**Background**

Our construction machines and fork-lifts drive their lifting and steering circuits from a pad on the engine's gear case. We need a hydraulic gear pump for that pad, for new machines and as a spare: 4,000 a year.

**Goals**

- Deliver at least 40 L/min at 2,000 rpm against 210 bar. The circuit's relief valve is set at 210 bar.
- Run from 600 to 3,000 rpm, anticlockwise as seen on the shaft end.
- Keep the oil in the suction passages below 3.5 m/s at 2,000 rpm; the tank isn't pressurised.
- Last 5,000 working hours.
- Weigh no more than 4 kg, as it is fitted by hand from below.
- Cost no more than 180 dollars to make.

**Constraints**

- Pad: SAE J744 A, two-bolt. Pilot 82.50 to 82.55 mm across and 6.35 mm long, M10 bolts at 106.4 mm centres, level with the shaft.
- Coupling: female spline, 16/32 pitch, 30 degrees, 10 teeth. The shaft end stands 31.75 mm beyond the pad's face. The drive gives 90 N m at most.
- Room behind the pad, from the shaft axis: 60 mm to each side, 80 mm up, 60 mm down and 170 mm back. The mounting ears may pass the side limits.
- Lines: suction comes from the left and pressure leaves to the right, seen on the shaft end. Both end in square flanges with four M6 screws, on a 40 mm circle for suction and 35 mm for pressure.
- Mineral hydraulic oil, -20 to 80 °C. Outside: mud, water and vibration.
- The pump is stored and shipped with its ports closed.
- We machine, cut gears, grind, press, weld and paint in our own works. Outside firms supply forgings, castings, extrusions, sintered parts, heat treatment, plating, rubber and plastic mouldings and standard parts.

The designer's answer:

**1. How much oil a turn**

Flow sets the lower limit and drive torque the upper one. 40 L/min at 2,000 rpm is 20 cm³ a turn delivered; with 10 per cent allowed for leakage, the gears must sweep 22.2. With 10 per cent of the 90 N m lost in friction, 210 bar allows 90 x 0.9 x 2π / 21 = 24.2 cm³. I aim between the two.

Two gears of module 3 with ten teeth, 38 mm across the tips, 37.8 mm wide and at 32 mm centres sweep 2π x 37.8 x (19² - 16² - 8.86²/12) = 23.4 cm³. That is 46.8 L/min at 2,000 rpm without losses, and 78 N m.

Module 2.5 in the same proportions would need gears 54.4 mm wide. The pump would come within about 2 mm of the 170 mm limit, and journals scaled down to 16.6 mm would bend at about 450 MPa, twice the stress found below.

**2. The idler goes above the shaft**

The housing reaches 68 mm from the shaft on the idler's side. Below the shaft there are 60 mm, and to each side 60 mm, so only above does it fit. With this rotation the teeth part on the left, where the suction line arrives.

**3. Three housing pieces, with the ports at the back**

A short centre body holds the gears, between two deep covers that hold the bearings. Ports in the body would cut into its pressure walls. In the cast rear cover, the passages are cored and meet short port bores.

Iron would miss the mass limit: the housing is more than half of an estimated 3.5 kg, and iron is 2.7 times as dense as aluminium.

- **Covers:** A356, gravity die cast and heat treated to T6. Milling them from solid would strain the 180 dollar limit; 4,000 a year pays for dies, and coring saves milling. The dies ask for draft, fillets and machining stock.
- **Body:** 6061-T6, sawn from a hollow extrusion 84 x 104 mm. It needs one section along its length; only the bores, holes, end faces and two shallow pockets are cut.

**4. Journals under side load**

Pressure pushes the gears toward the inlet. I take 0.85 of the projected area: 0.85 x 21 x 38 x 37.8 = 25.6 kN, or 12.8 kN a journal. The bush's middle lies 13.1 mm from the end of the journal's fillet, so the hollow idler journal bends at 12,800 x 13.1 / 761 = 220 MPa. A ground 1 mm fillet avoids a weakening neck.

Each 19.96 mm journal runs in a bought wrapped bush, 20 x 22 x 25 mm, at 12,800 / (20 x 25) = 26 MPa. Bearing blocks inside the chamber would need a much longer precise bore. The bush joints and oil grooves face the outlet, the unloaded side.

Gears and shafts are one piece each in 16MnCr5, carburised, with ground journals and sides. At the spline's 13.6 mm root, 90 N m gives 16 x 90,000 / (π x 13.6³) = 182 MPa in shear. Neither stress counts the notch at the fillet or spline root; fatigue there must be worked out before release.

**5. Closing the gears' sides**

Leakage grows with the cube of the gap: 0.10 mm beside each gear would pass about 16 times as much as 0.04 mm. So a floating 4 mm phosphor bronze plate lies at each end, with 46 - 37.8 - 2 x 4 = 0.2 mm total float.

Outlet oil behind each plate presses it on. A 3-shaped nitrile seal limits that zone, so that the closing force is an estimated 1.09 times the opening force. That margin is thin for an estimate: both forces must be worked out over a full tooth pitch, and the leakage tested. A nylon strip keeps the rubber out of the gap beside the plate and off the bush joints.

A 1.2 mm step in the plate's rim carries outlet pressure round each gear. About 48 degrees of bore remain to seal before the inlet, more than the 36 degree tooth pitch. Two recesses vent oil trapped in the mesh. Their land is 7.8 mm, the base pitch measured across the line of centres: 8.86 x cos 28.2°.

A lug fits one pocket in each end of the body. Fitted any wrong way, the plate stands proud.

**6. Holding the joints**

The body seal encloses about 3,600 mm². Full pressure over all of it gives 76 kN. Four M10 bolts of class 10.9 at 55 N m give about 4 x 32 = 128 kN, with some 23 mm of thread in the front cover.

The remaining 52 kN, at a friction of 0.2, resists 10 kN of sideways thrust. I estimate 16 kN a joint, so dowels are needed: two of 8 mm beside the outlet and two of 6 mm nearer the top and bottom. Each passes through the body and serves both joints.

**7. Suction, bearing oil and the shaft seal**

The inlet is 20 mm and the outlet 15 mm. The narrowest suction place is past the rear plate, about 269 mm²: 780,000 / 269 = 2.9 m/s at 2,000 rpm.

4 mm drillings join the inlet to both rear bearing wells and to the room behind the shaft seal. The idler's 8 mm bore joins its front and rear wells. A slot in each plate lets the parting teeth draw oil along the bushes. The seal lip therefore sees suction pressure, and a circlip retains the seal.

**Making**

- Covers: cast, heat treated, machined; drains drilled in a jig.
- Body: sawn, faced and pocketed, then bored and reamed in one holding.
- Gears: turned, hobbed, carburised, ground on journals and sides.
- Plates: blanked and pierced, milled, ground on both faces.
- Balance seals, strips and polyethylene port covers: moulded.
- Bought: bushes, body rings, shaft seal, circlip, dowels, bolts and washers.

**Assembly**

1. Press the bushes into both covers, joints toward the outlet. Fit the body ring, balance seal and strip to each, with grease to hold them.
2. Press the shaft seal into the front cover and fit the circlip.
3. Put the dowels into the rear cover.
4. Slide the rear plate into the body from behind; it must sink flush. Hold it with grease and lower both onto the dowels.
5. Fit the idler, drive gear and front plate, which must sink flush too.
6. Sleeve the spline and lower the front cover.
7. Fit washers and bolts from the rear and tighten crosswise.
8. Turn by hand, run in, test, and close the ports.

**Check against the brief**

| Target | Verdict |
|---|---|
| 40 L/min at 2,000 rpm, 210 bar | To be tested; 46.8 without leakage |
| 600 to 3,000 rpm, anticlockwise | Direction met; speed range to be tested |
| Suction below 3.5 m/s | Met: 2.9 past the rear plate |
| 5,000 hours | To be tested, bushes above all |
| 4 kg | To be weighed; estimate 3.5 |
| 180 dollars | Not costed; cast covers, extruded body, blanked plates and bought bushes serve it |
| Pad | Met: pilot 82.53 x 6.35, slots at 106.4 |
| Coupling and 90 N m | Shaft reach met: 31.75 mm; spline fit to be gauged; torque to be tested, 78 without losses |
| Room | Met: 52 to the side with port covers, 68 up, 48 down, 151.5 back with bolt heads |
| Line flanges and sides | Met: four M6 on 40 mm at the left, four on 35 mm at the right |
| Pressure, oil temperature, mud, water, vibration | To be tested |
| Closed ports | Met: a push-in cover in each |

Trade-offs I accept:

- The gear case is only 0.6 mm deep, because the tooth tips are 1.1 mm wide. The outer edge is still hard right through.
- Tooth flanks stay as hobbed and hardened, so noise needs testing.
- The larger dowels stand 1.36 diameters from the front cover's edge. Without joint friction, the pressure at the worst hole's mouth is an estimated 204 MPa. A356-T6 yields at about 180, so this stays open: the holes need a sum with friction and repeated load, and longer dowels if they fail it.
- The plate has only 1.45 mm of land between hole and tooth root; the journal fillet needs the hole.
- The lug warns the fitter's hand. It won't bear the tie bolts' force.
- The body has no lead-in for the gears, so they must be entered with care.

design.py (build123d, millimetres) builds the pieces and their assembly, and ends with product, the parts list, where each made piece names the folder of its shop programs. Its other words: bodies: what moves as one, the first standing still; joins: how the copies of a body hold; joints: a tree, each at 0 in the pose drawn; flexible: thin and springy; couples: gears, screws, belts and cables; order: each copy with the way it comes from, and how far; show: about six seconds of the product at work; stands: false if it is held, hung or bolted down; mounted: what a wall, door or bench holds; part_of: the larger machine; yearly: how many are made in a year; spec: the ratings, loads, sizes and flows of such a product.

FILE: design.py
import math

from build123d import *

# Housings and plates are drawn along z, their origin midway between the two gears, the inlet toward -x.

# Gears: 2 pi x width x (tip radius^2 - (centres / 2)^2 - base pitch^2 / 12) = 23.4 cm3 a turn
MODULE, TEETH, PRESSURE_ANGLE, SHIFT, BACKLASH = 3, 10, 20, 0.4, 0.1
CENTRES, GEAR_W, TIP_CUT, CASE = 32, 37.8, 0.2, 0.6
GEAR_D, ROOT_D = MODULE * (TEETH + 2 + 2 * SHIFT) - 2 * TIP_CUT, MODULE * (TEETH - 2.5 + 2 * SHIFT)
AXES = [(0, -CENTRES / 2), (0, CENTRES / 2)]
DRIVE, IDLER = AXES
JOURNAL_D, JOURNAL_L, JOURNAL_LEAD = 19.96, 27.5, 1  # f7 in the bushes
JOURNAL_FILLET = 1  # ground in one line with journal and gear side, without a neck
IDLER_BORE, IDLER_CENTRE = 8, 10.5  # joins the front well to the rear one

# Shaft end: SAE J744 A length, ANSI B92.1 spline of 10 teeth, 16/32 pitch, 30 degrees, flat root
SHAFT_OUT, SPLINE_L, SPLINE_LEAD, HOB_D = 31.75, 20.5, 1.8, 50
SPLINE_MODULE, SPLINE_TEETH, SPLINE_ANGLE, SPLINE_D, SPLINE_ROOT = 25.4 / 16, 10, 30, 17, 13.6
SPLINE_PLAY = 0.08  # off the tooth's thickness, so that it slides into the coupling
SHOULDER_IN, SHOULDER_L = 1.5, 4  # the cone that leads the seal on, from behind the mounting face
CENTRE_D, CENTRE_PILOT, CENTRE_DEPTH = 5.6, 2.5, 6

# Centre body and tie bolts
BODY_L, BODY_W, BODY_H, BODY_CROWN, SIDE_CROWN, CORNER_R = 46, 84, 104, 78, 240, 12
BOLT_X, BOLT_Y, BOLT_D, BOLT_L, BOLT_HOLE, BOLT_DIMPLE = 27.5, 35, 10, 120, 11, 11.5
BOLTS = [(sx * BOLT_X, sy * BOLT_Y) for sy in (-1, 1) for sx in (-1, 1)]
HEAD_D, KNURLS, KEY, SOCKET_DEPTH, WASHER_D, WASHER_BORE, WASHER_T = 16, 48, 8, 5.5, 20, 10.5, 2  # ISO 4762 and ISO 7089
TAP_DRILL, BLIND_THREAD, BLIND_DEPTH = 8.5, 26, 30  # the lower bolt holes
CHAMBER_D = GEAR_D + 0.06
PASSAGE_X, INLET_D, OUTLET_D = 21, 20, 15
DOWEL_D, DOWEL_L, DOWELS = 8, 75, [(29.5, side * 22) for side in (-1, 1)]  # on the outlet side, where the body's thrust of 16 kN a joint arises
SMALL_DOWEL_D, SMALL_DOWEL_L, SMALL_DOWELS = 6, 70, [(16.5, side * 39) for side in (-1, 1)]  # they carry half as much, and stand 1.5 diameters from the front cover's edge
DOWEL_FIT, DOWEL_SLIP, DOWEL_ROOM = 0.02, 0.03, 0.5  # m6 pins, pushed right through the body and shut in by the covers' blind holes
DOWEL_HOLES = [(d, (length - BODY_L) / 2 + DOWEL_ROOM, places) for d, length, places in ((DOWEL_D, DOWEL_L, DOWELS), (SMALL_DOWEL_D, SMALL_DOWEL_L, SMALL_DOWELS))]  # diameter, depth in a cover, places

# Joint face of either cover
BUSH_BORE, BUSH_OD, BUSH_L, BUSH_GRIP = 20, 22, 25, 0.06  # ISO 3547, sold oversize for an H7 seat
BUSH_JOINT, OIL_GROOVE_W, OIL_GROOVE_DEPTH = 0.1, 5, 0.4  # the groove runs along the butted joint, on the unloaded outlet side
BUSH_OUT, WELL_D, WELL_DEPTH, WELL_LEAD, WELL_CORE = 2.5, 20.8, 27, 0.4, 20
SEAT_DEPTH = BUSH_L - BUSH_OUT  # pressed home on this shoulder, each bush stands into the side plate
RING_CORD, RING_X, RING_R, RING_OFF, RING_GROOVE_W, RING_GROOVE_DEPTH = 2, -1, 23, 3, 2.7, 1.5
BALANCE_W, BALANCE_DEPTH, LEG_X, LEG_Y, BRIDGE_X = 4, 2.4, -21, 16.5, -5  # the zone that it seals presses the plate on 1.1 times as hard as the teeth push it off
RUBBER_W, RUBBER_H, FOOT_H, END_L = 2.7, 3, 1.6, 2.5
STRIP_W, STRIP_H, STRIP_T, STRIP_WALL = 1.4, 2.35, 1.2, 0.6
DRAIN_D = 4  # drillings from the inlet to the far ends of the bushes and to the shaft seal

# Side plates
PLATE_T, PLATE_D, PLATE_HOLE, PLATE_WAIST_R, PLATE_FILM = 4, CHAMBER_D - 0.06, 22, 5, 0.04  # the holes just clear the journals' fillets
PLATE_SOCKET_D, PLATE_SOCKET_DEPTH = BUSH_OD + 0.3, BUSH_OUT + 0.5
LUG_ANGLE, LUG_R = 18, 2.5  # a one-handed key: unless it meets its pocket, it lands on the body's face and keeps the plate out
LUG_POCKET_D, LUG_POCKET_DEPTH = 10, PLATE_T  # one in each end of the body, on the outlet side where the rim doesn't seal; it ends short of the gears
FEED_R, FEED_W, FEED_FROM, FEED_TO = 19.8, 4, -35, 145  # a step in the rim leads outlet pressure round to a fixed angle
VENT_LAND, VENT_W, VENT_DEPTH, VENT_R = 7.8, 9, 1.2, 2.5
OIL_SLOT_L = 18  # through it the parting teeth suck cool oil along both bushes
PLATE_GAP = (BODY_L - GEAR_W) / 2 - PLATE_T - PLATE_FILM

# Castings
STOCK, PAD_STOCK, DRAFT, CORE_DRAFT = 1.5, 2.2, 1, 2

# Front cover; heights from its joint face. SAE J744 A two-bolt flange
FRONT_L, BLOCK_L, BLOCK_H, BLOCK_CROWN, BLOCK_EDGE, NECK_FILLET = 45, 24, 99.5, 150, 3, 4
PILOT_D, PILOT_L, PILOT_CHAMFER, MOUNT_CENTRES, SLOT_W = 82.53, 6.35, 1, 106.4, 12.4
FLANGE_T, FLANGE_R, FLANGE_SPAN, EAR_SLOPE, EAR_R, EAR_TIP_R, EAR_FILLET = 12.5, 48, 126, 34, 8, 3, 1.5  # the fillet behind the ears leaves room for M10 washers
EAR_DROP, EAR_UNDER_SLOPE, EAR_ROOT_R = 17.5, 8, 12
RIB_W, RIB_FOOT, RIB_SLOPE, RIB_EDGE = 7, 11, 28, 1.5
DRESSED, DRESSED_L = 0.6, 26  # the band on top of the block where the gate is taken off
RECESS_R, LOBE_R, LOBE_AT = 36.8, 4.6, 37.9
HUB_R, SPOKE_W, WEB_ANGLE, WEB_W, LEDGE = 21.3, 3.2, 51, 11.5, 0.9
SECTOR_X, SECTOR_Y, SECTOR_FLARE, SECTOR_DROP = 17, 21, 50, 3  # the solid sector over the idler's well
BOSS_Y, BOSS_R, BOSS_H, BOLT_WALL_R = -22.5, 9.5, 4, 7.5  # over the lower tie bolts, from the drive axis
POCKET_DEPTH, PIT_DEPTH, PIT_X, POCKET_R = 10, 22, 31, 3.5
MARK_DEPTH, SPOKE_MARK_X, SPOKE_MARK_D, BLOCK_MARK_X, BLOCK_MARK_Y, BLOCK_MARK_D = 0.2, 28, 3, 17, 38.5, 8  # ejector marks
SEAL_OD, SEAL_W, SEAL_LEAD, SEAL_SEAT = 35, 7, 0.8, 12  # DIN 3760 seat
CLIP_T, CLIP_EDGE, CLIP_GROOVE_D, CLIP_GROOVE_W = 1.5, 3, 37, 1.6  # DIN 472 groove
CLIP_B, CLIP_LUG, CLIP_HOLE, CLIP_EYES, CLIP_GAP, CLIP_TURN = 3.4, 5.4, 2.5, 42, 22, -78
SUMP_D, SUMP_DEPTH = 31, 16  # drained room behind the shaft seal

# Rear cover; heights from its joint face
REAR_L, REAR_BOSS_R, WEDGE_W, WEDGE_H, WEDGE_END_H = 48.5, 12.5, 60, 105, 83
INLET_X, OUTLET_X, PAD_L, INLET_PAD_H, OUTLET_PAD_H, PAD_R = -46.5, 43.5, 43, 65, 60, 2.5
HOLLOW_W, HOLLOW_H, HOLLOW_DEPTH, HOLLOW_R, SEAT_D = 34, 56, 10, 8, 19
PORT_Z, PORT_END, PASSAGE_DEPTH = PAD_L / 2, 13, 26
INLET_PCD, OUTLET_PCD, PORT_SCREW, PORT_TAP_DRILL, PORT_THREAD_L, PORT_DRILL_L = 40, 35, 6, 5, 13, 16  # square flange ports LK 40 and LK 35
PORTS = [(INLET_X, INLET_D, INLET_PCD), (OUTLET_X, OUTLET_D, OUTLET_PCD)]

# Port covers: width, height
INLET_CAP, OUTLET_CAP, CAP_R, CAP_RIM, CAP_SLOPE, CAP_WALL, CAP_FILLET = (40, 5.5), (34, 3), 8, 1, 25, 1.5, 0.4
PLUG_L, PLUG_LEAD, PLUG_WALL, PLUG_GRIP, PLUG_DRAFT = 5, 3, 1, 0.3, 0.6  # the thin plug is squeezed into the port
NAIL_W, NAIL_H, NAIL_DRAFT = 12, 1.5, 5  # a notch in the lower rim to pull the cover off by

SHAFT_END = BODY_L / 2 + FRONT_L + SHAFT_OUT
SHOULDER_Z = BODY_L / 2 + FRONT_L - SHOULDER_IN
BASE = (Align.CENTER, Align.CENTER, Align.MIN)
TOP = (Align.CENTER, Align.CENTER, Align.MAX)


def tan(degrees):
    return math.tan(math.radians(degrees))


def polar(r, degrees):
    return Vector(r, 0).rotate(Axis.Z, degrees)


def level(z, at=(0, 0)):
    return Plane((*at, z))


def edges_at(shape, z):
    return shape.edges().filter_by(lambda e: all(abs((e @ t).Z - z) < 1e-3 for t in (0, 0.5, 1)))


def drilled(d, depth, angle=140):
    """A drilled hole along +z, with the drill's point."""
    with BuildPart(mode=Mode.PRIVATE) as hole:
        with BuildSketch(Plane.XZ):
            Polygon((0, 0), (d / 2, 0), (d / 2, depth), (0, depth + d / 2 / tan(angle / 2)), align=None)
        revolve(axis=Axis.Z)
    return hole.part


def drafted(outline, z0, z1, angle=DRAFT, edge=0):
    """An outline at height z0, drawn out to z1 and narrowing on the way; edge rounds its far end."""
    prism = Solid.extrude(Pos(0, 0, z0) * outline, (0, 0, z1 - z0))
    walls = prism.faces().sort_by(Axis.Z)[1:-1]
    prism = prism.draft(walls, level(z0), angle if z1 > z0 else -angle)
    return prism.fillet(edge, edges_at(prism, z1)) if edge else prism


def barrel(height, crown):
    """The housing's section: four crowned sides with round corners."""
    with BuildSketch(mode=Mode.PRIVATE) as section:
        Rectangle(2 * BODY_W, 2 * height)
        for side in (-1, 1):
            with Locations((0, side * (height / 2 - crown))):
                Circle(crown, mode=Mode.INTERSECT)
            with Locations(Location((side * (BODY_W / 2 - SIDE_CROWN), 0), 90)):
                Circle(SIDE_CROWN, mode=Mode.INTERSECT)
        fillet(section.vertices(), CORNER_R)
    return section.face()


def chamber(stock=0):
    """Both gear bores, with the suction and discharge spaces."""
    with BuildSketch(mode=Mode.PRIVATE) as section:
        with Locations(*AXES):
            Circle(CHAMBER_D / 2 - stock)
        for side, d in ((-1, INLET_D), (1, OUTLET_D)):
            with Locations((side * PASSAGE_X / 2, 0)):
                SlotCenterToCenter(PASSAGE_X, d)
    return section.face()


def ring_line(grow=0):
    """The line of the body ring, round bores and passages."""
    top, tips = Vector(RING_X, CENTRES / 2), []
    with BuildLine(mode=Mode.PRIVATE) as line:
        for side, d in ((-1, INLET_D), (1, OUTLET_D)):
            centre, r = Vector(side * PASSAGE_X, 0), d / 2 + RING_OFF
            span = top - centre
            way = polar(1, math.degrees(math.atan2(span.Y, span.X) - side * math.acos((r - RING_R) / span.length)))
            a, b = top + way * (RING_R + grow), centre + way * (r + grow)
            tips.append(a)
            Line(a, b)
            Line((a.X, -a.Y), (b.X, -b.Y))
            ThreePointArc(b, centre + (side * (r + grow), 0), (b.X, -b.Y))
        for side in (-1, 1):
            ThreePointArc(*[(p.X, side * p.Y) for p in (tips[0], top + (0, RING_R + grow), tips[1])])
    return line.wire()


def balance_corners(out):
    """Where the balance seal's line meets the idler's bush: at the leg, and at the bridge between the bushes."""
    r, x, y = BUSH_OD / 2 + out, BRIDGE_X + out, LEG_Y + out
    return Vector(-math.sqrt(r**2 - (y - IDLER[1]) ** 2), y), Vector(x, IDLER[1] - math.sqrt(r**2 - x**2))


def balance_line(out, end):
    """The 3-shaped line of the balance seal, moved out from its low-pressure wall; its legs run on past the plate's edge."""
    leg, bridge = balance_corners(out)
    with BuildLine(mode=Mode.PRIVATE) as line:
        Line((end, leg.Y), leg)
        ThreePointArc(leg, (BUSH_OD / 2 + out, IDLER[1]), bridge)
        mirror(about=Plane.XZ)
        Line(bridge, (bridge.X, -bridge.Y))
    return line.wire()


def balance_band(inner, outer, end=LEG_X):
    with BuildSketch(mode=Mode.PRIVATE) as band:
        with BuildLine():
            sides = [balance_line(out, end) for out in (inner, outer)]
            add(sides)
            for ends in zip(*(sorted((w @ 0, w @ 1), key=lambda p: p.Y) for w in sides)):
                Line(*ends)
        make_face()
    return band.face()


def joint_cuts():
    """What is machined into the joint face of either cover."""
    with BuildPart(mode=Mode.PRIVATE) as cuts:
        Box(200, 200, STOCK, align=TOP)
        with Locations(*AXES):
            Cylinder(WELL_D / 2, WELL_DEPTH, align=BASE)
            Cylinder(BUSH_OD / 2, SEAT_DEPTH, align=BASE)
            Cone(BUSH_OD / 2 + WELL_LEAD, BUSH_OD / 2, WELL_LEAD, align=BASE)
        for d, depth, places in DOWEL_HOLES:
            with Locations(*places):
                add(drilled(d + DOWEL_SLIP, depth))
        extrude(Face(ring_line(RING_GROOVE_W / 2), [ring_line(-RING_GROOVE_W / 2)]), RING_GROOVE_DEPTH, dir=(0, 0, 1))
        extrude(balance_band(0, BALANCE_W), BALANCE_DEPTH, dir=(0, 0, 1))
        with Locations((LEG_X, 0)), GridLocations(0, 2 * LEG_Y + BALANCE_W, 1, 2):
            Cylinder(BALANCE_W / 2, BALANCE_DEPTH, align=BASE)
    return cuts.part


def disc(d):
    return Face(Wire.make_circle(d / 2))


def core_pin(d, depth):
    """A cored hole in a joint face."""
    return drafted(disc(d), -STOCK, depth, CORE_DRAFT, 3)


def flange_outline():
    """A disc with two ears, whose upper edges run tangent to it."""
    touch = polar(FLANGE_R, 90 - EAR_SLOPE)
    tip = Vector(FLANGE_SPAN / 2, touch.Y - (FLANGE_SPAN / 2 - touch.X) * tan(EAR_SLOPE))
    with BuildSketch(mode=Mode.PRIVATE) as flange:
        Polygon((0, 0), (0, -EAR_DROP - tip.X * tan(EAR_UNDER_SLOPE)), (tip.X, -EAR_DROP), tip, touch, align=None)
        mirror(about=Plane.YZ)
        Circle(FLANGE_R)
        fillet(flange.vertices().filter_by(lambda v: abs(v.X) > tip.X - 1), EAR_R)
        fillet(flange.vertices().filter_by(lambda v: v.Y < -EAR_DROP and abs(Vector(v).length - FLANGE_R) < 0.01), EAR_ROOT_R)
    return flange.face()


def on_slab(shape, z, way, radius):
    """A shape that stands on a wide slab, with a fillet round its foot."""
    with BuildPart(mode=Mode.PRIVATE) as both:
        add(shape)
        with Locations((0, 0, z)):
            Box(200, 200, 60, align=way)
        fillet([e for f in both.faces() for w in f.inner_wires() for e in w.edges()], radius)
    return both.part


def front_shell():
    """The outside of the front casting: bolt block, neck, rib and flange."""
    back, top = FRONT_L - FLANGE_T, FRONT_L + STOCK
    flange = Pos(DRIVE) * flange_outline()
    with BuildSketch(mode=Mode.PRIVATE) as ribbed:
        add(flange)
        with Locations((0, BLOCK_H / 2)):
            SlotOverall(BLOCK_H, RIB_W, rotation=90)
        fillet(ribbed.vertices().filter_by(lambda v: abs(v.X) < RIB_W and 0 < v.Y < FLANGE_R), NECK_FILLET + 1)
    with BuildPart(mode=Mode.PRIVATE) as shell:
        add(on_slab(drafted(ribbed.face(), BLOCK_L, top), BLOCK_L, TOP, NECK_FILLET))
        slope = Plane((0, FLANGE_R - CENTRES / 2, FRONT_L - RIB_FOOT), z_dir=(0, tan(RIB_SLOPE), 1))
        split(bisect_by=slope, keep=Keep.BOTTOM)
        fillet(shell.faces().filter_by(slope)[0].edges().filter_by_position(Axis.Y, 0, BLOCK_H / 2 - BLOCK_EDGE), RIB_EDGE)
        add(on_slab(drafted(flange, BLOCK_L, top), BLOCK_L, TOP, NECK_FILLET))
        add(on_slab(drafted(barrel(BLOCK_H, BLOCK_CROWN), back, -STOCK), back, BASE, EAR_FILLET), mode=Mode.INTERSECT)
        fillet(shell.edges(Select.NEW).filter_by(lambda e: 0 < e.center().Z < FRONT_L), BLOCK_EDGE)
    return shell.part


def rounded(sketch, radius, inset=0):
    """The faces of a sketch, without the slivers and sharp corners that a core can't form."""
    return [Face(f.outer_wire().offset_2d(-radius - inset).offset_2d(radius)) for f in sketch.faces() if f.area > 50]


def front_hollows():
    """The recess in the pilot, with the pockets round the seal hub; drawn about the drive axis."""
    bosses = [(side * BOLT_X, BOSS_Y) for side in (-1, 1)]
    with BuildSketch(mode=Mode.PRIVATE) as lobed:
        Circle(RECESS_R)
        with PolarLocations(LOBE_AT, 6, 30):
            Circle(LOBE_R, mode=Mode.SUBTRACT)
    with BuildSketch(mode=Mode.PRIVATE) as sector:
        Polygon((0, 0), (SECTOR_X, 0), (SECTOR_X, SECTOR_Y), Vector(SECTOR_X, SECTOR_Y) + polar(RECESS_R, SECTOR_FLARE), (0, 2 * RECESS_R), align=None)
        mirror(about=Plane.YZ)
        fillet(sector.vertices(), POCKET_R)
    with BuildSketch(mode=Mode.PRIVATE) as pockets:
        add(lobed.sketch)
        Circle(HUB_R, mode=Mode.SUBTRACT)
        Rectangle(2 * RECESS_R, SPOKE_W, mode=Mode.SUBTRACT)
        with Locations(*bosses):
            Circle(BOSS_R, mode=Mode.SUBTRACT)
        with Locations(*[Rot(Z=-90 + side * WEB_ANGLE) for side in (-1, 1)]):
            Rectangle(BOLT_X + 2, WEB_W, align=(Align.MIN, Align.CENTER), mode=Mode.SUBTRACT)
    deep = pockets.sketch - sector.sketch
    with BuildSketch(mode=Mode.PRIVATE) as pits:
        add(deep)
        with Locations((0, BOSS_Y + BOSS_R)):
            Rectangle(2 * PIT_X, 2 * RECESS_R, align=BASE[1:], mode=Mode.INTERSECT)
        with Locations(*[(x, y - DRIVE[1]) for x, y in BOLTS[:2]]):
            Circle(BOLT_WALL_R, mode=Mode.SUBTRACT)
    with BuildPart(mode=Mode.PRIVATE) as hollows:
        add(drafted(lobed.face(), PILOT_L + STOCK, 0, CORE_DRAFT))
        add([drafted(f, 0, -SECTOR_DROP if f.center().Y > 0 else -POCKET_DEPTH, CORE_DRAFT, 1.5) for f in rounded(pockets.sketch, POCKET_R, LEDGE)])
        fillet([e for w in hollows.faces().filter_by(lambda f: f.inner_wires())[0].inner_wires() for e in w.edges()], 0.6)
        add([drafted(f, -1, -POCKET_DEPTH, CORE_DRAFT, 1.5) for f in rounded(deep, POCKET_R, LEDGE + 0.2) if f.center().Y > 0])
        add([drafted(f, 0, -PIT_DEPTH, CORE_DRAFT, 1) for f in rounded(pits.sketch, 2, LEDGE + 0.6)])
        with Locations(*bosses):
            add(drafted(disc(2 * BOSS_R), 0, BOSS_H, CORE_DRAFT, 1), mode=Mode.SUBTRACT)
    return hollows.part


def front_casting():
    with BuildSketch() as slot:
        with Locations((MOUNT_CENTRES / 2 + SLOT_W, 0)):
            SlotCenterToCenter(2 * SLOT_W, SLOT_W)
        with Locations((FLANGE_SPAN / 2, 0)):
            Rectangle(3 * SLOT_W, 2 * SLOT_W, align=(Align.MIN, Align.CENTER))
        fillet(slot.vertices().filter_by(lambda v: abs(v.X - FLANGE_SPAN / 2) < 0.01 and abs(v.Y) < SLOT_W - 1), EAR_TIP_R)
    with BuildPart() as casting:
        add(front_shell())
        with Locations((*DRIVE, FRONT_L)):
            add(drafted(disc(PILOT_D + 2 * STOCK), 0, PILOT_L + STOCK))
            add(front_hollows(), mode=Mode.SUBTRACT)
            add(drafted(disc(SEAL_OD - 2 * STOCK), 0, -SEAL_SEAT + STOCK, CORE_DRAFT, 3), mode=Mode.SUBTRACT)
            with PolarLocations(0, 2):
                add(drafted(slot.face(), STOCK, -FLANGE_T), mode=Mode.SUBTRACT)
            with PolarLocations(SPOKE_MARK_X, 2):
                Cylinder(SPOKE_MARK_D / 2, MARK_DEPTH, align=TOP, mode=Mode.SUBTRACT)
        with Locations((0, BLOCK_MARK_Y, BLOCK_L)), PolarLocations(BLOCK_MARK_X, 2):
            Cylinder(BLOCK_MARK_D / 2, MARK_DEPTH, align=TOP, mode=Mode.SUBTRACT)
        with Locations(*BOLTS[2:]):
            add(drafted(disc(BOLT_DIMPLE), BLOCK_L, BLOCK_L - 1, 30), mode=Mode.SUBTRACT)
        with Locations(*AXES):
            add(core_pin(WELL_CORE, WELL_DEPTH - STOCK), mode=Mode.SUBTRACT)
    return casting.part


def front_drain():
    """Mouth, direction and length of the drilling from the suction space to the room behind the shaft seal."""
    toward = (Vector(-PASSAGE_X, 0) - Vector(DRIVE)).normalized()
    mouth = Vector(DRIVE) + toward * (CHAMBER_D / 2 + 1)
    way = Vector(*DRIVE, FRONT_L - SUMP_DEPTH + 2) + toward * (SUMP_D / 2 - 0.5) - mouth
    return mouth, way.normalized(), way.length

def make_front_cover():
    r, seat, groove = PILOT_D / 2, SEAL_OD / 2, -CLIP_EDGE - CLIP_GROOVE_W
    with BuildPart() as cover:
        add(front_casting())
        with BuildSketch(Plane((*DRIVE, FRONT_L), x_dir=(1, 0, 0), z_dir=(0, -1, 0))):
            # mounting face and pilot
            Polygon((r, 0), (FLANGE_SPAN, 0), (FLANGE_SPAN, 2 * PILOT_L), (seat, 2 * PILOT_L), (seat, PILOT_L), (r - PILOT_CHAMFER, PILOT_L), (r, PILOT_L - PILOT_CHAMFER), align=None)
            # seal seat, circlip groove, sump and shaft passage
            Polygon((0, 0), (0, -FRONT_L / 2), (WELL_D / 2, -FRONT_L / 2), (WELL_D / 2, -SUMP_DEPTH), (SUMP_D / 2, -SUMP_DEPTH), (SUMP_D / 2, -SEAL_SEAT),
                    (seat, -SEAL_SEAT), (seat, groove), (CLIP_GROOVE_D / 2, groove), (CLIP_GROOVE_D / 2, -CLIP_EDGE), (seat, -CLIP_EDGE), (seat, -SEAL_LEAD),
                    (seat + SEAL_LEAD * tan(20), 0), align=None)
        revolve(axis=Axis((*DRIVE, 0), (0, 0, 1)), mode=Mode.SUBTRACT)
        with BuildSketch():
            with Locations((0, BOLT_Y)):
                Rectangle(BODY_W, BOLT_Y, align=(Align.CENTER, Align.MIN))
            with Locations((0, BLOCK_H / 2 - BLOCK_CROWN)):
                Circle(BLOCK_CROWN - DRESSED, mode=Mode.SUBTRACT)
        extrude(amount=DRESSED_L, mode=Mode.SUBTRACT)
        add(joint_cuts(), mode=Mode.SUBTRACT)
        with Locations(*BOLTS[:2]):
            add(drilled(TAP_DRILL, BLIND_DEPTH), mode=Mode.SUBTRACT)
            Cylinder(BOLT_D / 2, BLIND_THREAD, align=BASE, mode=Mode.SUBTRACT)
        with Locations(*BOLTS[2:]):
            Cylinder(BOLT_D / 2, BLOCK_L, align=BASE, mode=Mode.SUBTRACT)
        mouth, way, length = front_drain()
        with Locations(Plane(mouth - way, z_dir=way)):
            add(drilled(DRAIN_D, length + 1, 118), mode=Mode.SUBTRACT)
    return cover.part


def rear_casting():
    with BuildSketch() as section:
        Rectangle(2 * (BOLT_X + REAR_BOSS_R), 2 * BOLT_Y)
        Rectangle(2 * BOLT_X, 2 * BOLT_Y + REAR_BOSS_R / 2)
        with Locations(*BOLTS):
            Circle(REAR_BOSS_R)
    with BuildSketch() as padded:
        add(section.sketch)
        for x, height in ((INLET_X, INLET_PAD_H), (OUTLET_X, OUTLET_PAD_H)):
            with Locations((x / 2, 0)):
                Rectangle(abs(x) + 2 * PAD_STOCK, height)
        fillet(padded.vertices().filter_by(lambda v: abs(v.X) > BOLT_X + 1 and abs(v.Y) < BOLT_Y - 1), PAD_R)
    with BuildSketch() as hollow:
        RectangleRounded(HOLLOW_W, HOLLOW_H, HOLLOW_R)
    with BuildPart() as casting:
        with BuildSketch(level(-STOCK)):
            RectangleRounded(WEDGE_W, WEDGE_H, 1.5)
        with BuildSketch(level(REAR_L)):
            RectangleRounded(WEDGE_W - 2, WEDGE_END_H, 1.5)
        loft()
        add(drafted(section.face(), -STOCK, REAR_L, edge=1.5))
        add(drafted(padded.face(), -STOCK, PAD_L, edge=1.5))
        with Locations(*BOLTS):
            add(drafted(disc(SEAT_D), REAR_L, REAR_L + STOCK, CORE_DRAFT))  # stock for the washers' seats
        add(drafted(hollow.face(), REAR_L, REAR_L - HOLLOW_DEPTH, CORE_DRAFT, 3), mode=Mode.SUBTRACT)
        with Locations(*AXES):
            add(core_pin(WELL_CORE, WELL_DEPTH - STOCK), mode=Mode.SUBTRACT)
        for x, d, _ in PORTS:
            with Locations((math.copysign(PASSAGE_X, x), 0)):
                add(core_pin(d, PASSAGE_DEPTH), mode=Mode.SUBTRACT)
    return casting.part


def port_face(x):
    """The face of a port pad, looking into the cover."""
    return Plane((x, 0, PORT_Z), x_dir=(0, 1, 0), z_dir=(-x, 0, 0))


def rear_drains():
    """Start, direction and length of the drillings from the inlet port to the floor of each well."""
    for side in (-1, 1):
        start = Vector(INLET_X, -side * DRAIN_D, WELL_DEPTH - 1)
        way = Vector(-DRAIN_D, side * (CENTRES / 2 - WELL_D / 2 + 3), WELL_DEPTH - 1) - start
        yield start, way.normalized(), way.length


def make_rear_cover():
    with BuildPart() as cover:
        add(rear_casting())
        split(bisect_by=level(REAR_L), keep=Keep.BOTTOM)
        add(joint_cuts(), mode=Mode.SUBTRACT)
        with Locations(*BOLTS):
            Cylinder(BOLT_HOLE / 2, REAR_L, align=BASE, mode=Mode.SUBTRACT)
        for x, d, pcd in PORTS:
            with Locations(port_face(x)):
                Box(200, 200, 2 * PAD_STOCK, align=TOP, mode=Mode.SUBTRACT)
                add(drilled(d, abs(x) - PORT_END), mode=Mode.SUBTRACT)
                with PolarLocations(pcd / 2, 4, 45):
                    add(drilled(PORT_TAP_DRILL, PORT_DRILL_L), mode=Mode.SUBTRACT)
                    Cylinder(PORT_SCREW / 2, PORT_THREAD_L, align=BASE, mode=Mode.SUBTRACT)
        for start, way, length in rear_drains():
            with Locations(Plane(start, z_dir=way)):
                add(drilled(DRAIN_D, length, 118), mode=Mode.SUBTRACT)
    return cover.part


def lug_centre():
    return Vector(DRIVE) + polar(PLATE_D / 2, LUG_ANGLE)


def make_centre_body():
    with BuildPart() as body:
        with BuildSketch():
            add(barrel(BODY_H, BODY_CROWN))
            add(chamber(), mode=Mode.SUBTRACT)
            with Locations(*BOLTS):
                Circle(BOLT_HOLE / 2, mode=Mode.SUBTRACT)
            for d, _, places in DOWEL_HOLES:
                with Locations(*places):
                    Circle((d + DOWEL_FIT) / 2, mode=Mode.SUBTRACT)
        extrude(amount=BODY_L)
        with Locations(Location(), Pos(0, 0, BODY_L) * FLIP), Locations(lug_centre()):
            Cylinder(LUG_POCKET_D / 2, LUG_POCKET_DEPTH, align=BASE, mode=Mode.SUBTRACT)
    return body.part


def tooth_gap(module, teeth, angle, thickness, root_d, tip_d):
    """The gap between two involute teeth, on the x axis; thickness is the tooth's on the pitch circle."""
    pitch_r = module * teeth / 2
    base_r = pitch_r * math.cos(math.radians(angle))

    def flank(r):
        roll = lambda at: math.sqrt(max((at / base_r) ** 2 - 1, 0))
        involute = lambda at: roll(at) - math.atan(roll(at))
        return polar(r, math.degrees(math.pi / teeth - thickness / 2 / pitch_r - involute(pitch_r) + involute(r)))

    root, low = root_d / 2, max(base_r, root_d / 2 + 0.4 * module)
    points = [flank(low + (tip_d / 2 + 0.5 - low) * k / 6) for k in range(7)]
    foot = math.degrees(math.atan2(points[0].Y, points[0].X))
    with BuildSketch(mode=Mode.PRIVATE) as gap:
        with BuildLine():
            Spline((root, 0), polar(root + 0.03 * (low - root), 0.5 * foot), polar(root + 0.3 * (low - root), 0.88 * foot), points[0])  # root fillet
            Spline(*points)
            Line(points[-1], (tip_d, points[-1].Y))
            mirror(about=Plane.XZ)
            Line((tip_d, points[-1].Y), (tip_d, -points[-1].Y))
        make_face()
    return gap.face()


def journal_line():
    """Radius and height along a gear's side, from the gear's middle."""
    return [(GEAR_D / 2, GEAR_W / 2), (JOURNAL_D / 2, GEAR_W / 2)]


def stub_line():
    """The same for a short journal, to its end."""
    r, end = JOURNAL_D / 2, GEAR_W / 2 + JOURNAL_L
    return [*journal_line(), (r, end - JOURNAL_LEAD), (r - JOURNAL_LEAD, end)]


def nose_line():
    """The same for the drive gear's long end."""
    return [*journal_line(), (JOURNAL_D / 2, SHOULDER_Z), (SPLINE_D / 2, SHOULDER_Z + SHOULDER_L), (SPLINE_D / 2, SHAFT_END - SPLINE_LEAD), (SPLINE_D / 2 - SPLINE_LEAD, SHAFT_END)]


def gear_on_shaft(front_line):
    thickness = MODULE * (math.pi / 2 + 2 * SHIFT * tan(PRESSURE_ANGLE)) - BACKLASH
    with BuildPart(mode=Mode.PRIVATE) as gear:
        with BuildSketch(Plane.XZ) as half:
            line = [*[(r, -z) for r, z in reversed(stub_line())], *front_line]
            Polygon((0, line[0][1]), *line, (0, line[-1][1]), align=None)
            fillet(half.vertices().filter_by(lambda v: math.dist((v.X, abs(v.Y)), front_line[1]) < 0.01), JOURNAL_FILLET)
        revolve(axis=Axis.Z)
        with BuildSketch(), PolarLocations(0, TEETH):
            add(tooth_gap(MODULE, TEETH, PRESSURE_ANGLE, thickness, ROOT_D, GEAR_D))
        extrude(amount=GEAR_W / 2, both=True, mode=Mode.SUBTRACT)
    return gear.part


def spline_gap():
    return tooth_gap(SPLINE_MODULE, SPLINE_TEETH, SPLINE_ANGLE, math.pi * SPLINE_MODULE / 2 - SPLINE_PLAY, SPLINE_ROOT, JOURNAL_D)


def make_drive_gear():
    start = SHAFT_END - SPLINE_L
    gap = Pos(0, 0, start) * spline_gap()
    run_out = Solid.revolve(gap, 40, Axis(((SPLINE_ROOT + HOB_D) / 2, 0, start), (0, -1, 0)))
    groove = Solid.extrude(gap, (0, 0, SPLINE_L)) + run_out
    with BuildPart() as gear:
        add(gear_on_shaft(nose_line()))
        with PolarLocations(0, SPLINE_TEETH):
            add(groove, mode=Mode.SUBTRACT)
        with Locations(level(SHAFT_END).reverse(), level(-GEAR_W / 2 - JOURNAL_L)):
            add(drilled(CENTRE_PILOT, CENTRE_DEPTH, 118), mode=Mode.SUBTRACT)
            Cone(CENTRE_D / 2, 0, CENTRE_D / 2 / tan(30), align=BASE, mode=Mode.SUBTRACT)
    return gear.part


def make_idler_gear():
    end = GEAR_W / 2 + JOURNAL_L
    with BuildPart() as gear:
        add(gear_on_shaft(stub_line()))
        Hole(IDLER_BORE / 2)
        with Locations(level(end).reverse(), level(-end)):
            Cone(IDLER_CENTRE / 2, 0, IDLER_CENTRE / 2 / tan(30), align=BASE, mode=Mode.SUBTRACT)
    return gear.part


def plate_outline():
    """Two discs and the lug, blended."""
    waist = math.sqrt((PLATE_D / 2 + PLATE_WAIST_R) ** 2 - (CENTRES / 2) ** 2)
    with BuildSketch(mode=Mode.PRIVATE) as outline:
        Polygon(DRIVE, (waist, 0), IDLER, (-waist, 0), align=None)
        with PolarLocations(waist, 2):
            Circle(PLATE_WAIST_R, mode=Mode.SUBTRACT)
        with Locations(*AXES):
            Circle(PLATE_D / 2)
        with Locations(lug_centre()):
            Circle(LUG_R)
    return Face(outline.wire().offset_2d(LUG_R).offset_2d(-LUG_R))


def make_side_plate():
    """Its back is z = 0, with sockets for the bushes; the two vents in its face let trapped oil out of the mesh, and a slot joins the inlet's vent to both bushes."""
    with BuildPart() as plate:
        with BuildSketch():
            add(plate_outline())
            with Locations(*AXES):
                Circle(PLATE_HOLE / 2, mode=Mode.SUBTRACT)
        extrude(amount=PLATE_T)
        with Locations(*AXES):
            Cylinder(PLATE_SOCKET_D / 2, PLATE_SOCKET_DEPTH, align=BASE, mode=Mode.SUBTRACT)
        with BuildSketch(level(PLATE_T)):
            SlotArc(CenterArc(IDLER, FEED_R, FEED_FROM, FEED_TO - FEED_FROM, mode=Mode.PRIVATE), FEED_W)
            mirror(about=Plane.XZ)
            with PolarLocations(VENT_LAND / 2, 2):
                RectangleRounded(PLATE_D, VENT_W, VENT_R, align=(Align.MIN, Align.CENTER))
            with Locations((-(VENT_LAND + FEED_W) / 2, 0)):
                SlotCenterToCenter(OIL_SLOT_L, FEED_W, rotation=90)
        extrude(amount=-VENT_DEPTH, mode=Mode.SUBTRACT)
    return plate.part


def make_balance_seal():
    """An L section at its free height, whose foot presses the back-up strip on the plate; beyond the strip its full ends seal on the groove's wall."""
    with BuildPart() as seal:
        extrude(balance_band(STRIP_WALL, RUBBER_W), FOOT_H, dir=(0, 0, 1))
        extrude(balance_band(STRIP_W, RUBBER_W), RUBBER_H, dir=(0, 0, 1))
        with Locations((LEG_X + END_L / 2, 0)), GridLocations(0, 2 * LEG_Y + RUBBER_W, 1, 2):
            Box(END_L, RUBBER_W, RUBBER_H, align=BASE)
    return seal.part


def make_back_up_strip():
    """An L section: the flange shuts the gap at the plate, the wall lines the bushes down to the groove's floor, so no rubber lies on their joints."""
    with BuildPart() as strip:
        extrude(balance_band(0, STRIP_W, LEG_X + END_L), STRIP_T, dir=(0, 0, 1))
        extrude(balance_band(0, STRIP_WALL, LEG_X + END_L), STRIP_H, dir=(0, 0, 1))
    return strip.part


def nail_notch(width):
    """The room for a finger nail under a port cover's rim."""
    return drafted(Face.make_rect(width, NAIL_W).translate((width - 2 * CAP_WALL, 0)), 0, -NAIL_H, NAIL_DRAFT)


def port_cover(width, height, port):
    """A shallow tray with a hollow plug; its rim lies on z = 0, the plug points to +z."""
    with BuildSketch() as rim:
        RectangleRounded(width, width, CAP_R)
    with BuildSketch() as room:
        offset(rim.sketch, -CAP_WALL)
    with BuildPart() as cover:
        extrude(rim.sketch, -CAP_RIM)
        add(drafted(rim.face(), -CAP_RIM, -height, CAP_SLOPE, 1))
        add(drafted(room.face(), 0, CAP_WALL - height, CAP_SLOPE), mode=Mode.SUBTRACT)
        add(nail_notch(width), mode=Mode.SUBTRACT)
        root, tip = CAP_WALL - height, PLUG_L + PLUG_LEAD
        r = (port + PLUG_GRIP) / 2
        with BuildSketch(Plane.XZ):
            Polygon((0, root), *[(r - z * tan(PLUG_DRAFT), z) for z in (root, PLUG_L)], (r - PLUG_GRIP, tip), (0, tip), align=None)
        revolve(axis=Axis.Z)
        fillet(edges_at(cover, root).filter_by(lambda e: e.is_closed), CAP_FILLET)
        add(drafted(disc(port - 2 * PLUG_WALL), tip, root, PLUG_DRAFT, CAP_FILLET), mode=Mode.SUBTRACT)
    return cover.part


def make_inlet_cover():
    return port_cover(*INLET_CAP, INLET_D)


def make_outlet_cover():
    return port_cover(*OUTLET_CAP, OUTLET_D)


def make_body_ring():
    """O-ring 68 x 2, as it lies in its groove."""
    with BuildPart() as ring:
        line = ring_line()
        with BuildSketch(Plane(line @ 0, z_dir=line % 0)):
            Circle(RING_CORD / 2)
        sweep(path=line)
    return ring.part


def make_bush():
    """Its joint and oil groove lie at +x."""
    with BuildPart() as bush:
        Cylinder((BUSH_OD + BUSH_GRIP) / 2, BUSH_L, align=BASE)
        chamfer(bush.edges().filter_by(GeomType.CIRCLE), 0.5, 0.5 * tan(20), reference=bush.faces().filter_by(GeomType.CYLINDER)[0])
        Hole(BUSH_BORE / 2)
        with BuildSketch():
            Circle(BUSH_BORE / 2 + OIL_GROOVE_DEPTH)
            Rectangle(BUSH_OD, OIL_GROOVE_W, align=(Align.MIN, Align.CENTER), mode=Mode.INTERSECT)
            Rectangle(BUSH_OD, BUSH_JOINT, align=(Align.MIN, Align.CENTER))
        extrude(amount=BUSH_L, mode=Mode.SUBTRACT)
    return bush.part


def make_shaft_seal():
    """Type AS: the air side lies on z = 0, the sprung lip faces the oil."""
    r, w = JOURNAL_D / 2, SEAL_W
    room = SEAL_OD / 2 - r
    ring = [(0.93, 0), (1, 0.1), (1, 0.9), (0.93, 1), (0.76, 1), (0.72, 0.95), (0.72, 0.28)]
    lips = [(0.3, 0.28), (0.25, 0.42), (0.3, 0.56), (0.3, 0.76), (0.36, 0.8), (0.36, 0.88), (0.3, 0.95), (0.23, 0.95), (0, 0.72), (0.2, 0.28), (0.2, 0.18), (0, 0.1), (0, 0.04), (0.22, 0)]
    with BuildPart() as seal:
        with BuildSketch(Plane.XZ):
            Polygon(*[(r + a * room, b * w) for a, b in ring], *[(r + a * w, b * w) for a, b in lips], align=None)
            with Locations((r + 0.34 * w, 0.66 * w)):
                Circle(0.07 * w)  # garter spring
        revolve(axis=Axis.Z)
    return seal.part


def make_circlip():
    """DIN 472, sprung into its groove, with the gap at -y."""
    outer = CLIP_GROOVE_D / 2
    with BuildPart() as clip:
        with BuildSketch():
            Circle(outer)
            with Locations((0, -0.2 * CLIP_B)):
                Circle(outer - 0.8 * CLIP_B, mode=Mode.SUBTRACT)
            eyes = PolarLocations(outer - CLIP_LUG + CLIP_HOLE, 2, -90 - CLIP_EYES / 2, 2 * CLIP_EYES)
            with eyes:
                Circle(CLIP_HOLE)
                Rectangle(CLIP_LUG - CLIP_HOLE - 0.2, 2 * CLIP_HOLE, align=(Align.MIN, Align.CENTER))
            Polygon((0, 0), *[polar(2 * outer, -90 + side * CLIP_GAP / 2) for side in (-1, 1)], align=None, mode=Mode.SUBTRACT)
            with eyes:
                Circle(CLIP_HOLE / 2, mode=Mode.SUBTRACT)
        extrude(amount=CLIP_T)
    return clip.part


def dowel_pin(d, length):
    with BuildPart() as dowel:
        Cylinder(d / 2, length, align=BASE)
        chamfer(dowel.edges().filter_by(GeomType.CIRCLE), 0.5)
    return dowel.part


def make_dowel():
    return dowel_pin(DOWEL_D, DOWEL_L)


def make_small_dowel():
    return dowel_pin(SMALL_DOWEL_D, SMALL_DOWEL_L)


def make_tie_bolt():
    with BuildPart() as bolt:
        Cylinder(HEAD_D / 2, BOLT_D, align=BASE)
        Cylinder(BOLT_D / 2, BOLT_L, align=TOP)
        chamfer(bolt.edges().sort_by(Axis.Z)[0], 0.8)
        chamfer(bolt.edges().sort_by(Axis.Z)[-1], 0.4)
        with PolarLocations(HEAD_D / 2, KNURLS):
            Box(0.4, 0.4, BOLT_D, rotation=(0, 0, 45), align=BASE, mode=Mode.SUBTRACT)
        with BuildSketch(level(BOLT_D)):
            RegularPolygon(KEY / 2, 6, major_radius=False)
        extrude(amount=-SOCKET_DEPTH, mode=Mode.SUBTRACT)
    return bolt.part


def make_washer():
    with BuildPart() as washer:
        Cylinder(WASHER_D / 2, WASHER_T, align=BASE)
        Hole(WASHER_BORE / 2)
    return washer.part


# The pump lies with its shaft level, the mounting face at y = 0; each cover's joint face is a frame of its own.
MID_Z, SHAFT_TURN = 63.8, -9
FRONT = Location((0, FRONT_L, MID_Z), (90, 0, 0))
REAR = FRONT * Location((0, 0, -BODY_L), (180, 0, 0))
GEARS = FRONT * Pos(0, 0, -BODY_L / 2)
HUB = FRONT * Pos(*DRIVE, FRONT_L)
ENDS = (FRONT, REAR)
FLIP = Rot(180, 0, 0)

if __name__ == "__main__":
    plate, seal, strip, ring, bush = make_side_plate(), make_balance_seal(), make_back_up_strip(), make_body_ring(), make_bush()
    dowel, small_dowel, bolt, washer = make_dowel(), make_small_dowel(), make_tie_bolt(), make_washer()
    assembly = Compound(children=[
        FRONT * make_front_cover(),  # Front cover-1
        FRONT * Pos(0, 0, -BODY_L) * make_centre_body(),  # Centre body-1
        REAR * make_rear_cover(),  # Rear cover-1
        GEARS * Pos(DRIVE) * Rot(Z=SHAFT_TURN) * make_drive_gear(),  # Drive gear-1
        GEARS * Pos(IDLER) * Rot(Z=180 / TEETH - SHAFT_TURN) * make_idler_gear(),  # Idler gear-1
        *[end * Pos(0, 0, -PLATE_GAP) * FLIP * plate for end in ENDS],  # Side plate
        *[end * Pos(0, 0, BALANCE_DEPTH) * FLIP * seal for end in ENDS],  # Balance seal
        *[end * Pos(0, 0, -PLATE_GAP) * strip for end in ENDS],  # Back-up strip
        *[end * Pos(0, 0, RING_GROOVE_DEPTH / 2) * ring for end in ENDS],  # Body ring
        *[end * Pos(*at, -BUSH_OUT) * bush for end in ENDS for at in AXES],  # Bush
        *[GEARS * Pos(*at, -DOWEL_L / 2) * dowel for at in DOWELS],  # Dowel
        *[GEARS * Pos(*at, -SMALL_DOWEL_L / 2) * small_dowel for at in SMALL_DOWELS],  # Small dowel
        *[REAR * Pos(*at, REAR_L) * washer for at in BOLTS],  # Washer
        *[REAR * Pos(*at, REAR_L + WASHER_T) * bolt for at in BOLTS],  # Tie bolt
        HUB * Pos(0, 0, SEAL_W - SEAL_SEAT) * FLIP * make_shaft_seal(),  # Shaft seal-1
        HUB * Pos(0, 0, -CLIP_EDGE - CLIP_T) * Rot(Z=CLIP_TURN) * make_circlip(),  # Circlip-1
        REAR * port_face(INLET_X).location * make_inlet_cover(),  # Inlet cover-1
        REAR * port_face(OUTLET_X).location * make_outlet_cover(),  # Outlet cover-1
    ])


def copies(name, *numbers):
    return [f"{name}-{n}" for n in numbers]


def cover_steps(cover, n, way):
    """What goes into a cover's joint face."""
    return [{"put": [cover]}, *[{"put": put, "from": [0, way, 0], "travel": 40} for put in (
        copies("Bush", 2 * n - 1, 2 * n), copies("Body ring", n), copies("Balance seal", n), copies("Back-up strip", n))]]


FORWARD, BACKWARD, BAR = [0, -1, 0], [0, 1, 0], 210
product = {
    "name": "Hydraulic gear pump",
    "yearly": 4000,
    "part_of": "hydraulic system of a construction machine",
    "stands": False,
    "mounted": ["Front cover-1"],
    "pieces": {
        "Front cover": {"folder": "front_cover", "material": "aluminium A356", "finish": "aluminium"},  # heat treated to T6 before machining
        "Centre body": {"folder": "centre_body", "material": "aluminium 6061-T6", "finish": "aluminium"},
        "Rear cover": {"folder": "rear_cover", "material": "aluminium A356", "finish": "aluminium"},  # heat treated to T6 before machining
        "Drive gear": {"folder": "drive_gear", "material": "case-hardening steel 16MnCr5", "finish": "blackened steel"},
        "Idler gear": {"folder": "idler_gear", "material": "case-hardening steel 16MnCr5", "finish": "blackened steel"},
        "Side plate": {"folder": "side_plate", "material": "phosphor bronze", "finish": "bronze"},
        "Balance seal": {"folder": "balance_seal", "material": "rubber NBR", "finish": "black rubber"},
        "Back-up strip": {"folder": "back_up_strip", "material": "PA6", "finish": "white plastic"},
        "Inlet cover": {"folder": "inlet_cover", "material": "LDPE", "finish": "black plastic", "flexible": True},
        "Outlet cover": {"folder": "outlet_cover", "material": "LDPE", "finish": "black plastic", "flexible": True},
        "Body ring": {"bought": "O-ring 68 x 2 NBR", "material": "rubber NBR", "finish": "black rubber", "grams": 0.9},
        "Bush": {"bought": "wrapped composite bush 20 x 22 x 25, with oil groove", "material": "mild steel strip with sintered bronze and PTFE lining", "finish": "tin-plated steel", "grams": 12},
        "Dowel": {"bought": "hardened dowel pin 8 m6 x 75, steel, ISO 8734", "material": "hardened steel, 60 HRC", "finish": "ground steel", "grams": 29},
        "Small dowel": {"bought": "hardened dowel pin 6 m6 x 70, steel, ISO 8734", "material": "hardened steel, 60 HRC", "finish": "ground steel", "grams": 15},
        "Washer": {"bought": "ISO7089 M10", "finish": "zinc steel"},  # 300 HV
        "Tie bolt": {"bought": "ISO4762 M10x120", "finish": "zinc steel"},  # class 10.9, tightened to 55 N m
        "Shaft seal": {"bought": "rotary shaft seal 20 x 35 x 7, type AS, NBR", "material": "rubber NBR", "finish": "black rubber", "grams": 10},
        "Circlip": {"bought": "bore circlip DIN 472 35 x 1.5, groove 37 x 1.6", "material": "spring steel", "finish": "blackened spring steel", "grams": 3.3, "flexible": True},
    },
    "bodies": {"housing": ["Front cover-1"], "drive": ["Drive gear-1"], "idler": ["Idler gear-1"]},
    "joins": [
        *[[bush, "Front cover-1", "press"] for bush in copies("Bush", 1, 2)],
        *[[bush, "Rear cover-1", "press"] for bush in copies("Bush", 3, 4)],
        ["Shaft seal-1", "Front cover-1", "press"],
        ["Inlet cover-1", "Rear cover-1", "press"],
        ["Outlet cover-1", "Rear cover-1", "press"],
    ],
    "joints": [
        {"name": "drive", "type": "hinge", "on": "housing", "moves": "drive", "at": (GEARS * Pos(DRIVE)).position, "axis": FORWARD},
        {"name": "idler", "type": "hinge", "on": "housing", "moves": "idler", "at": (GEARS * Pos(IDLER)).position, "axis": FORWARD},
    ],
    "couples": [{"follows": "idler", "drive": "drive", "ratio": -1, "between": ["Idler gear-1", "Drive gear-1"]}],
    "order": [
        *cover_steps("Rear cover-1", 2, -1),
        {"put": copies("Dowel", 1, 2) + copies("Small dowel", 1, 2), "from": FORWARD, "travel": 20},
        {"group": "centre", "steps": [{"put": ["Centre body-1"]}, {"put": ["Side plate-2"], "from": BACKWARD, "travel": 20}]},
        {"put": ["@centre"], "from": FORWARD, "travel": 70},
        {"put": ["Idler gear-1"], "from": FORWARD, "travel": 90},
        {"put": ["Drive gear-1"], "from": FORWARD, "travel": 120},
        {"put": ["Side plate-1"], "from": FORWARD, "travel": 100},
        {"group": "front", "steps": [
            *cover_steps("Front cover-1", 1, 1),
            {"put": ["Shaft seal-1"], "from": FORWARD, "travel": 30},
            {"put": ["Circlip-1"], "from": FORWARD, "travel": 30}]},
        {"put": ["@front"], "from": FORWARD, "travel": 90},
        {"put": copies("Washer", 1, 2, 3, 4), "from": BACKWARD, "travel": 10},
        {"put": copies("Tie bolt", 1, 2, 3, 4), "from": BACKWARD, "travel": 130},
        {"put": ["Inlet cover-1"], "from": [-1, 0, 0], "travel": 20},
        {"put": ["Outlet cover-1"], "from": [1, 0, 0], "travel": 20},
    ],
    "spec": {
        "mates": [["Front cover-1", f"holes {MOUNT_CENTRES}"], ["Rear cover-1", f"PCD {INLET_PCD}"], ["Rear cover-1", f"PCD {OUTLET_PCD}"]],  # the two holes are open slots
        "loads": [{"joint": "drive", "newton_metres": 90}, *[{"in": f"{part}-1", "bar": BAR} for part in ("Centre body", "Rear cover")]],
        "flows": [{"of": "oil", "bar": bar, "in": (REAR * Pos(*a)).position, "out": (REAR * Pos(*b)).position, "bore": bore} for bar, a, b, bore in (
            (1, (INLET_X + 10, 0, PORT_Z), (-PASSAGE_X + 5, 0, -BODY_L / 2), 13),
            (BAR, (PASSAGE_X - 5, 0, -BODY_L / 2), (OUTLET_X - 10, 0, PORT_Z), 10))],
    },
    "show": [{"move": {"drive": 1080}, "seconds": 6, "steady": True}],
}
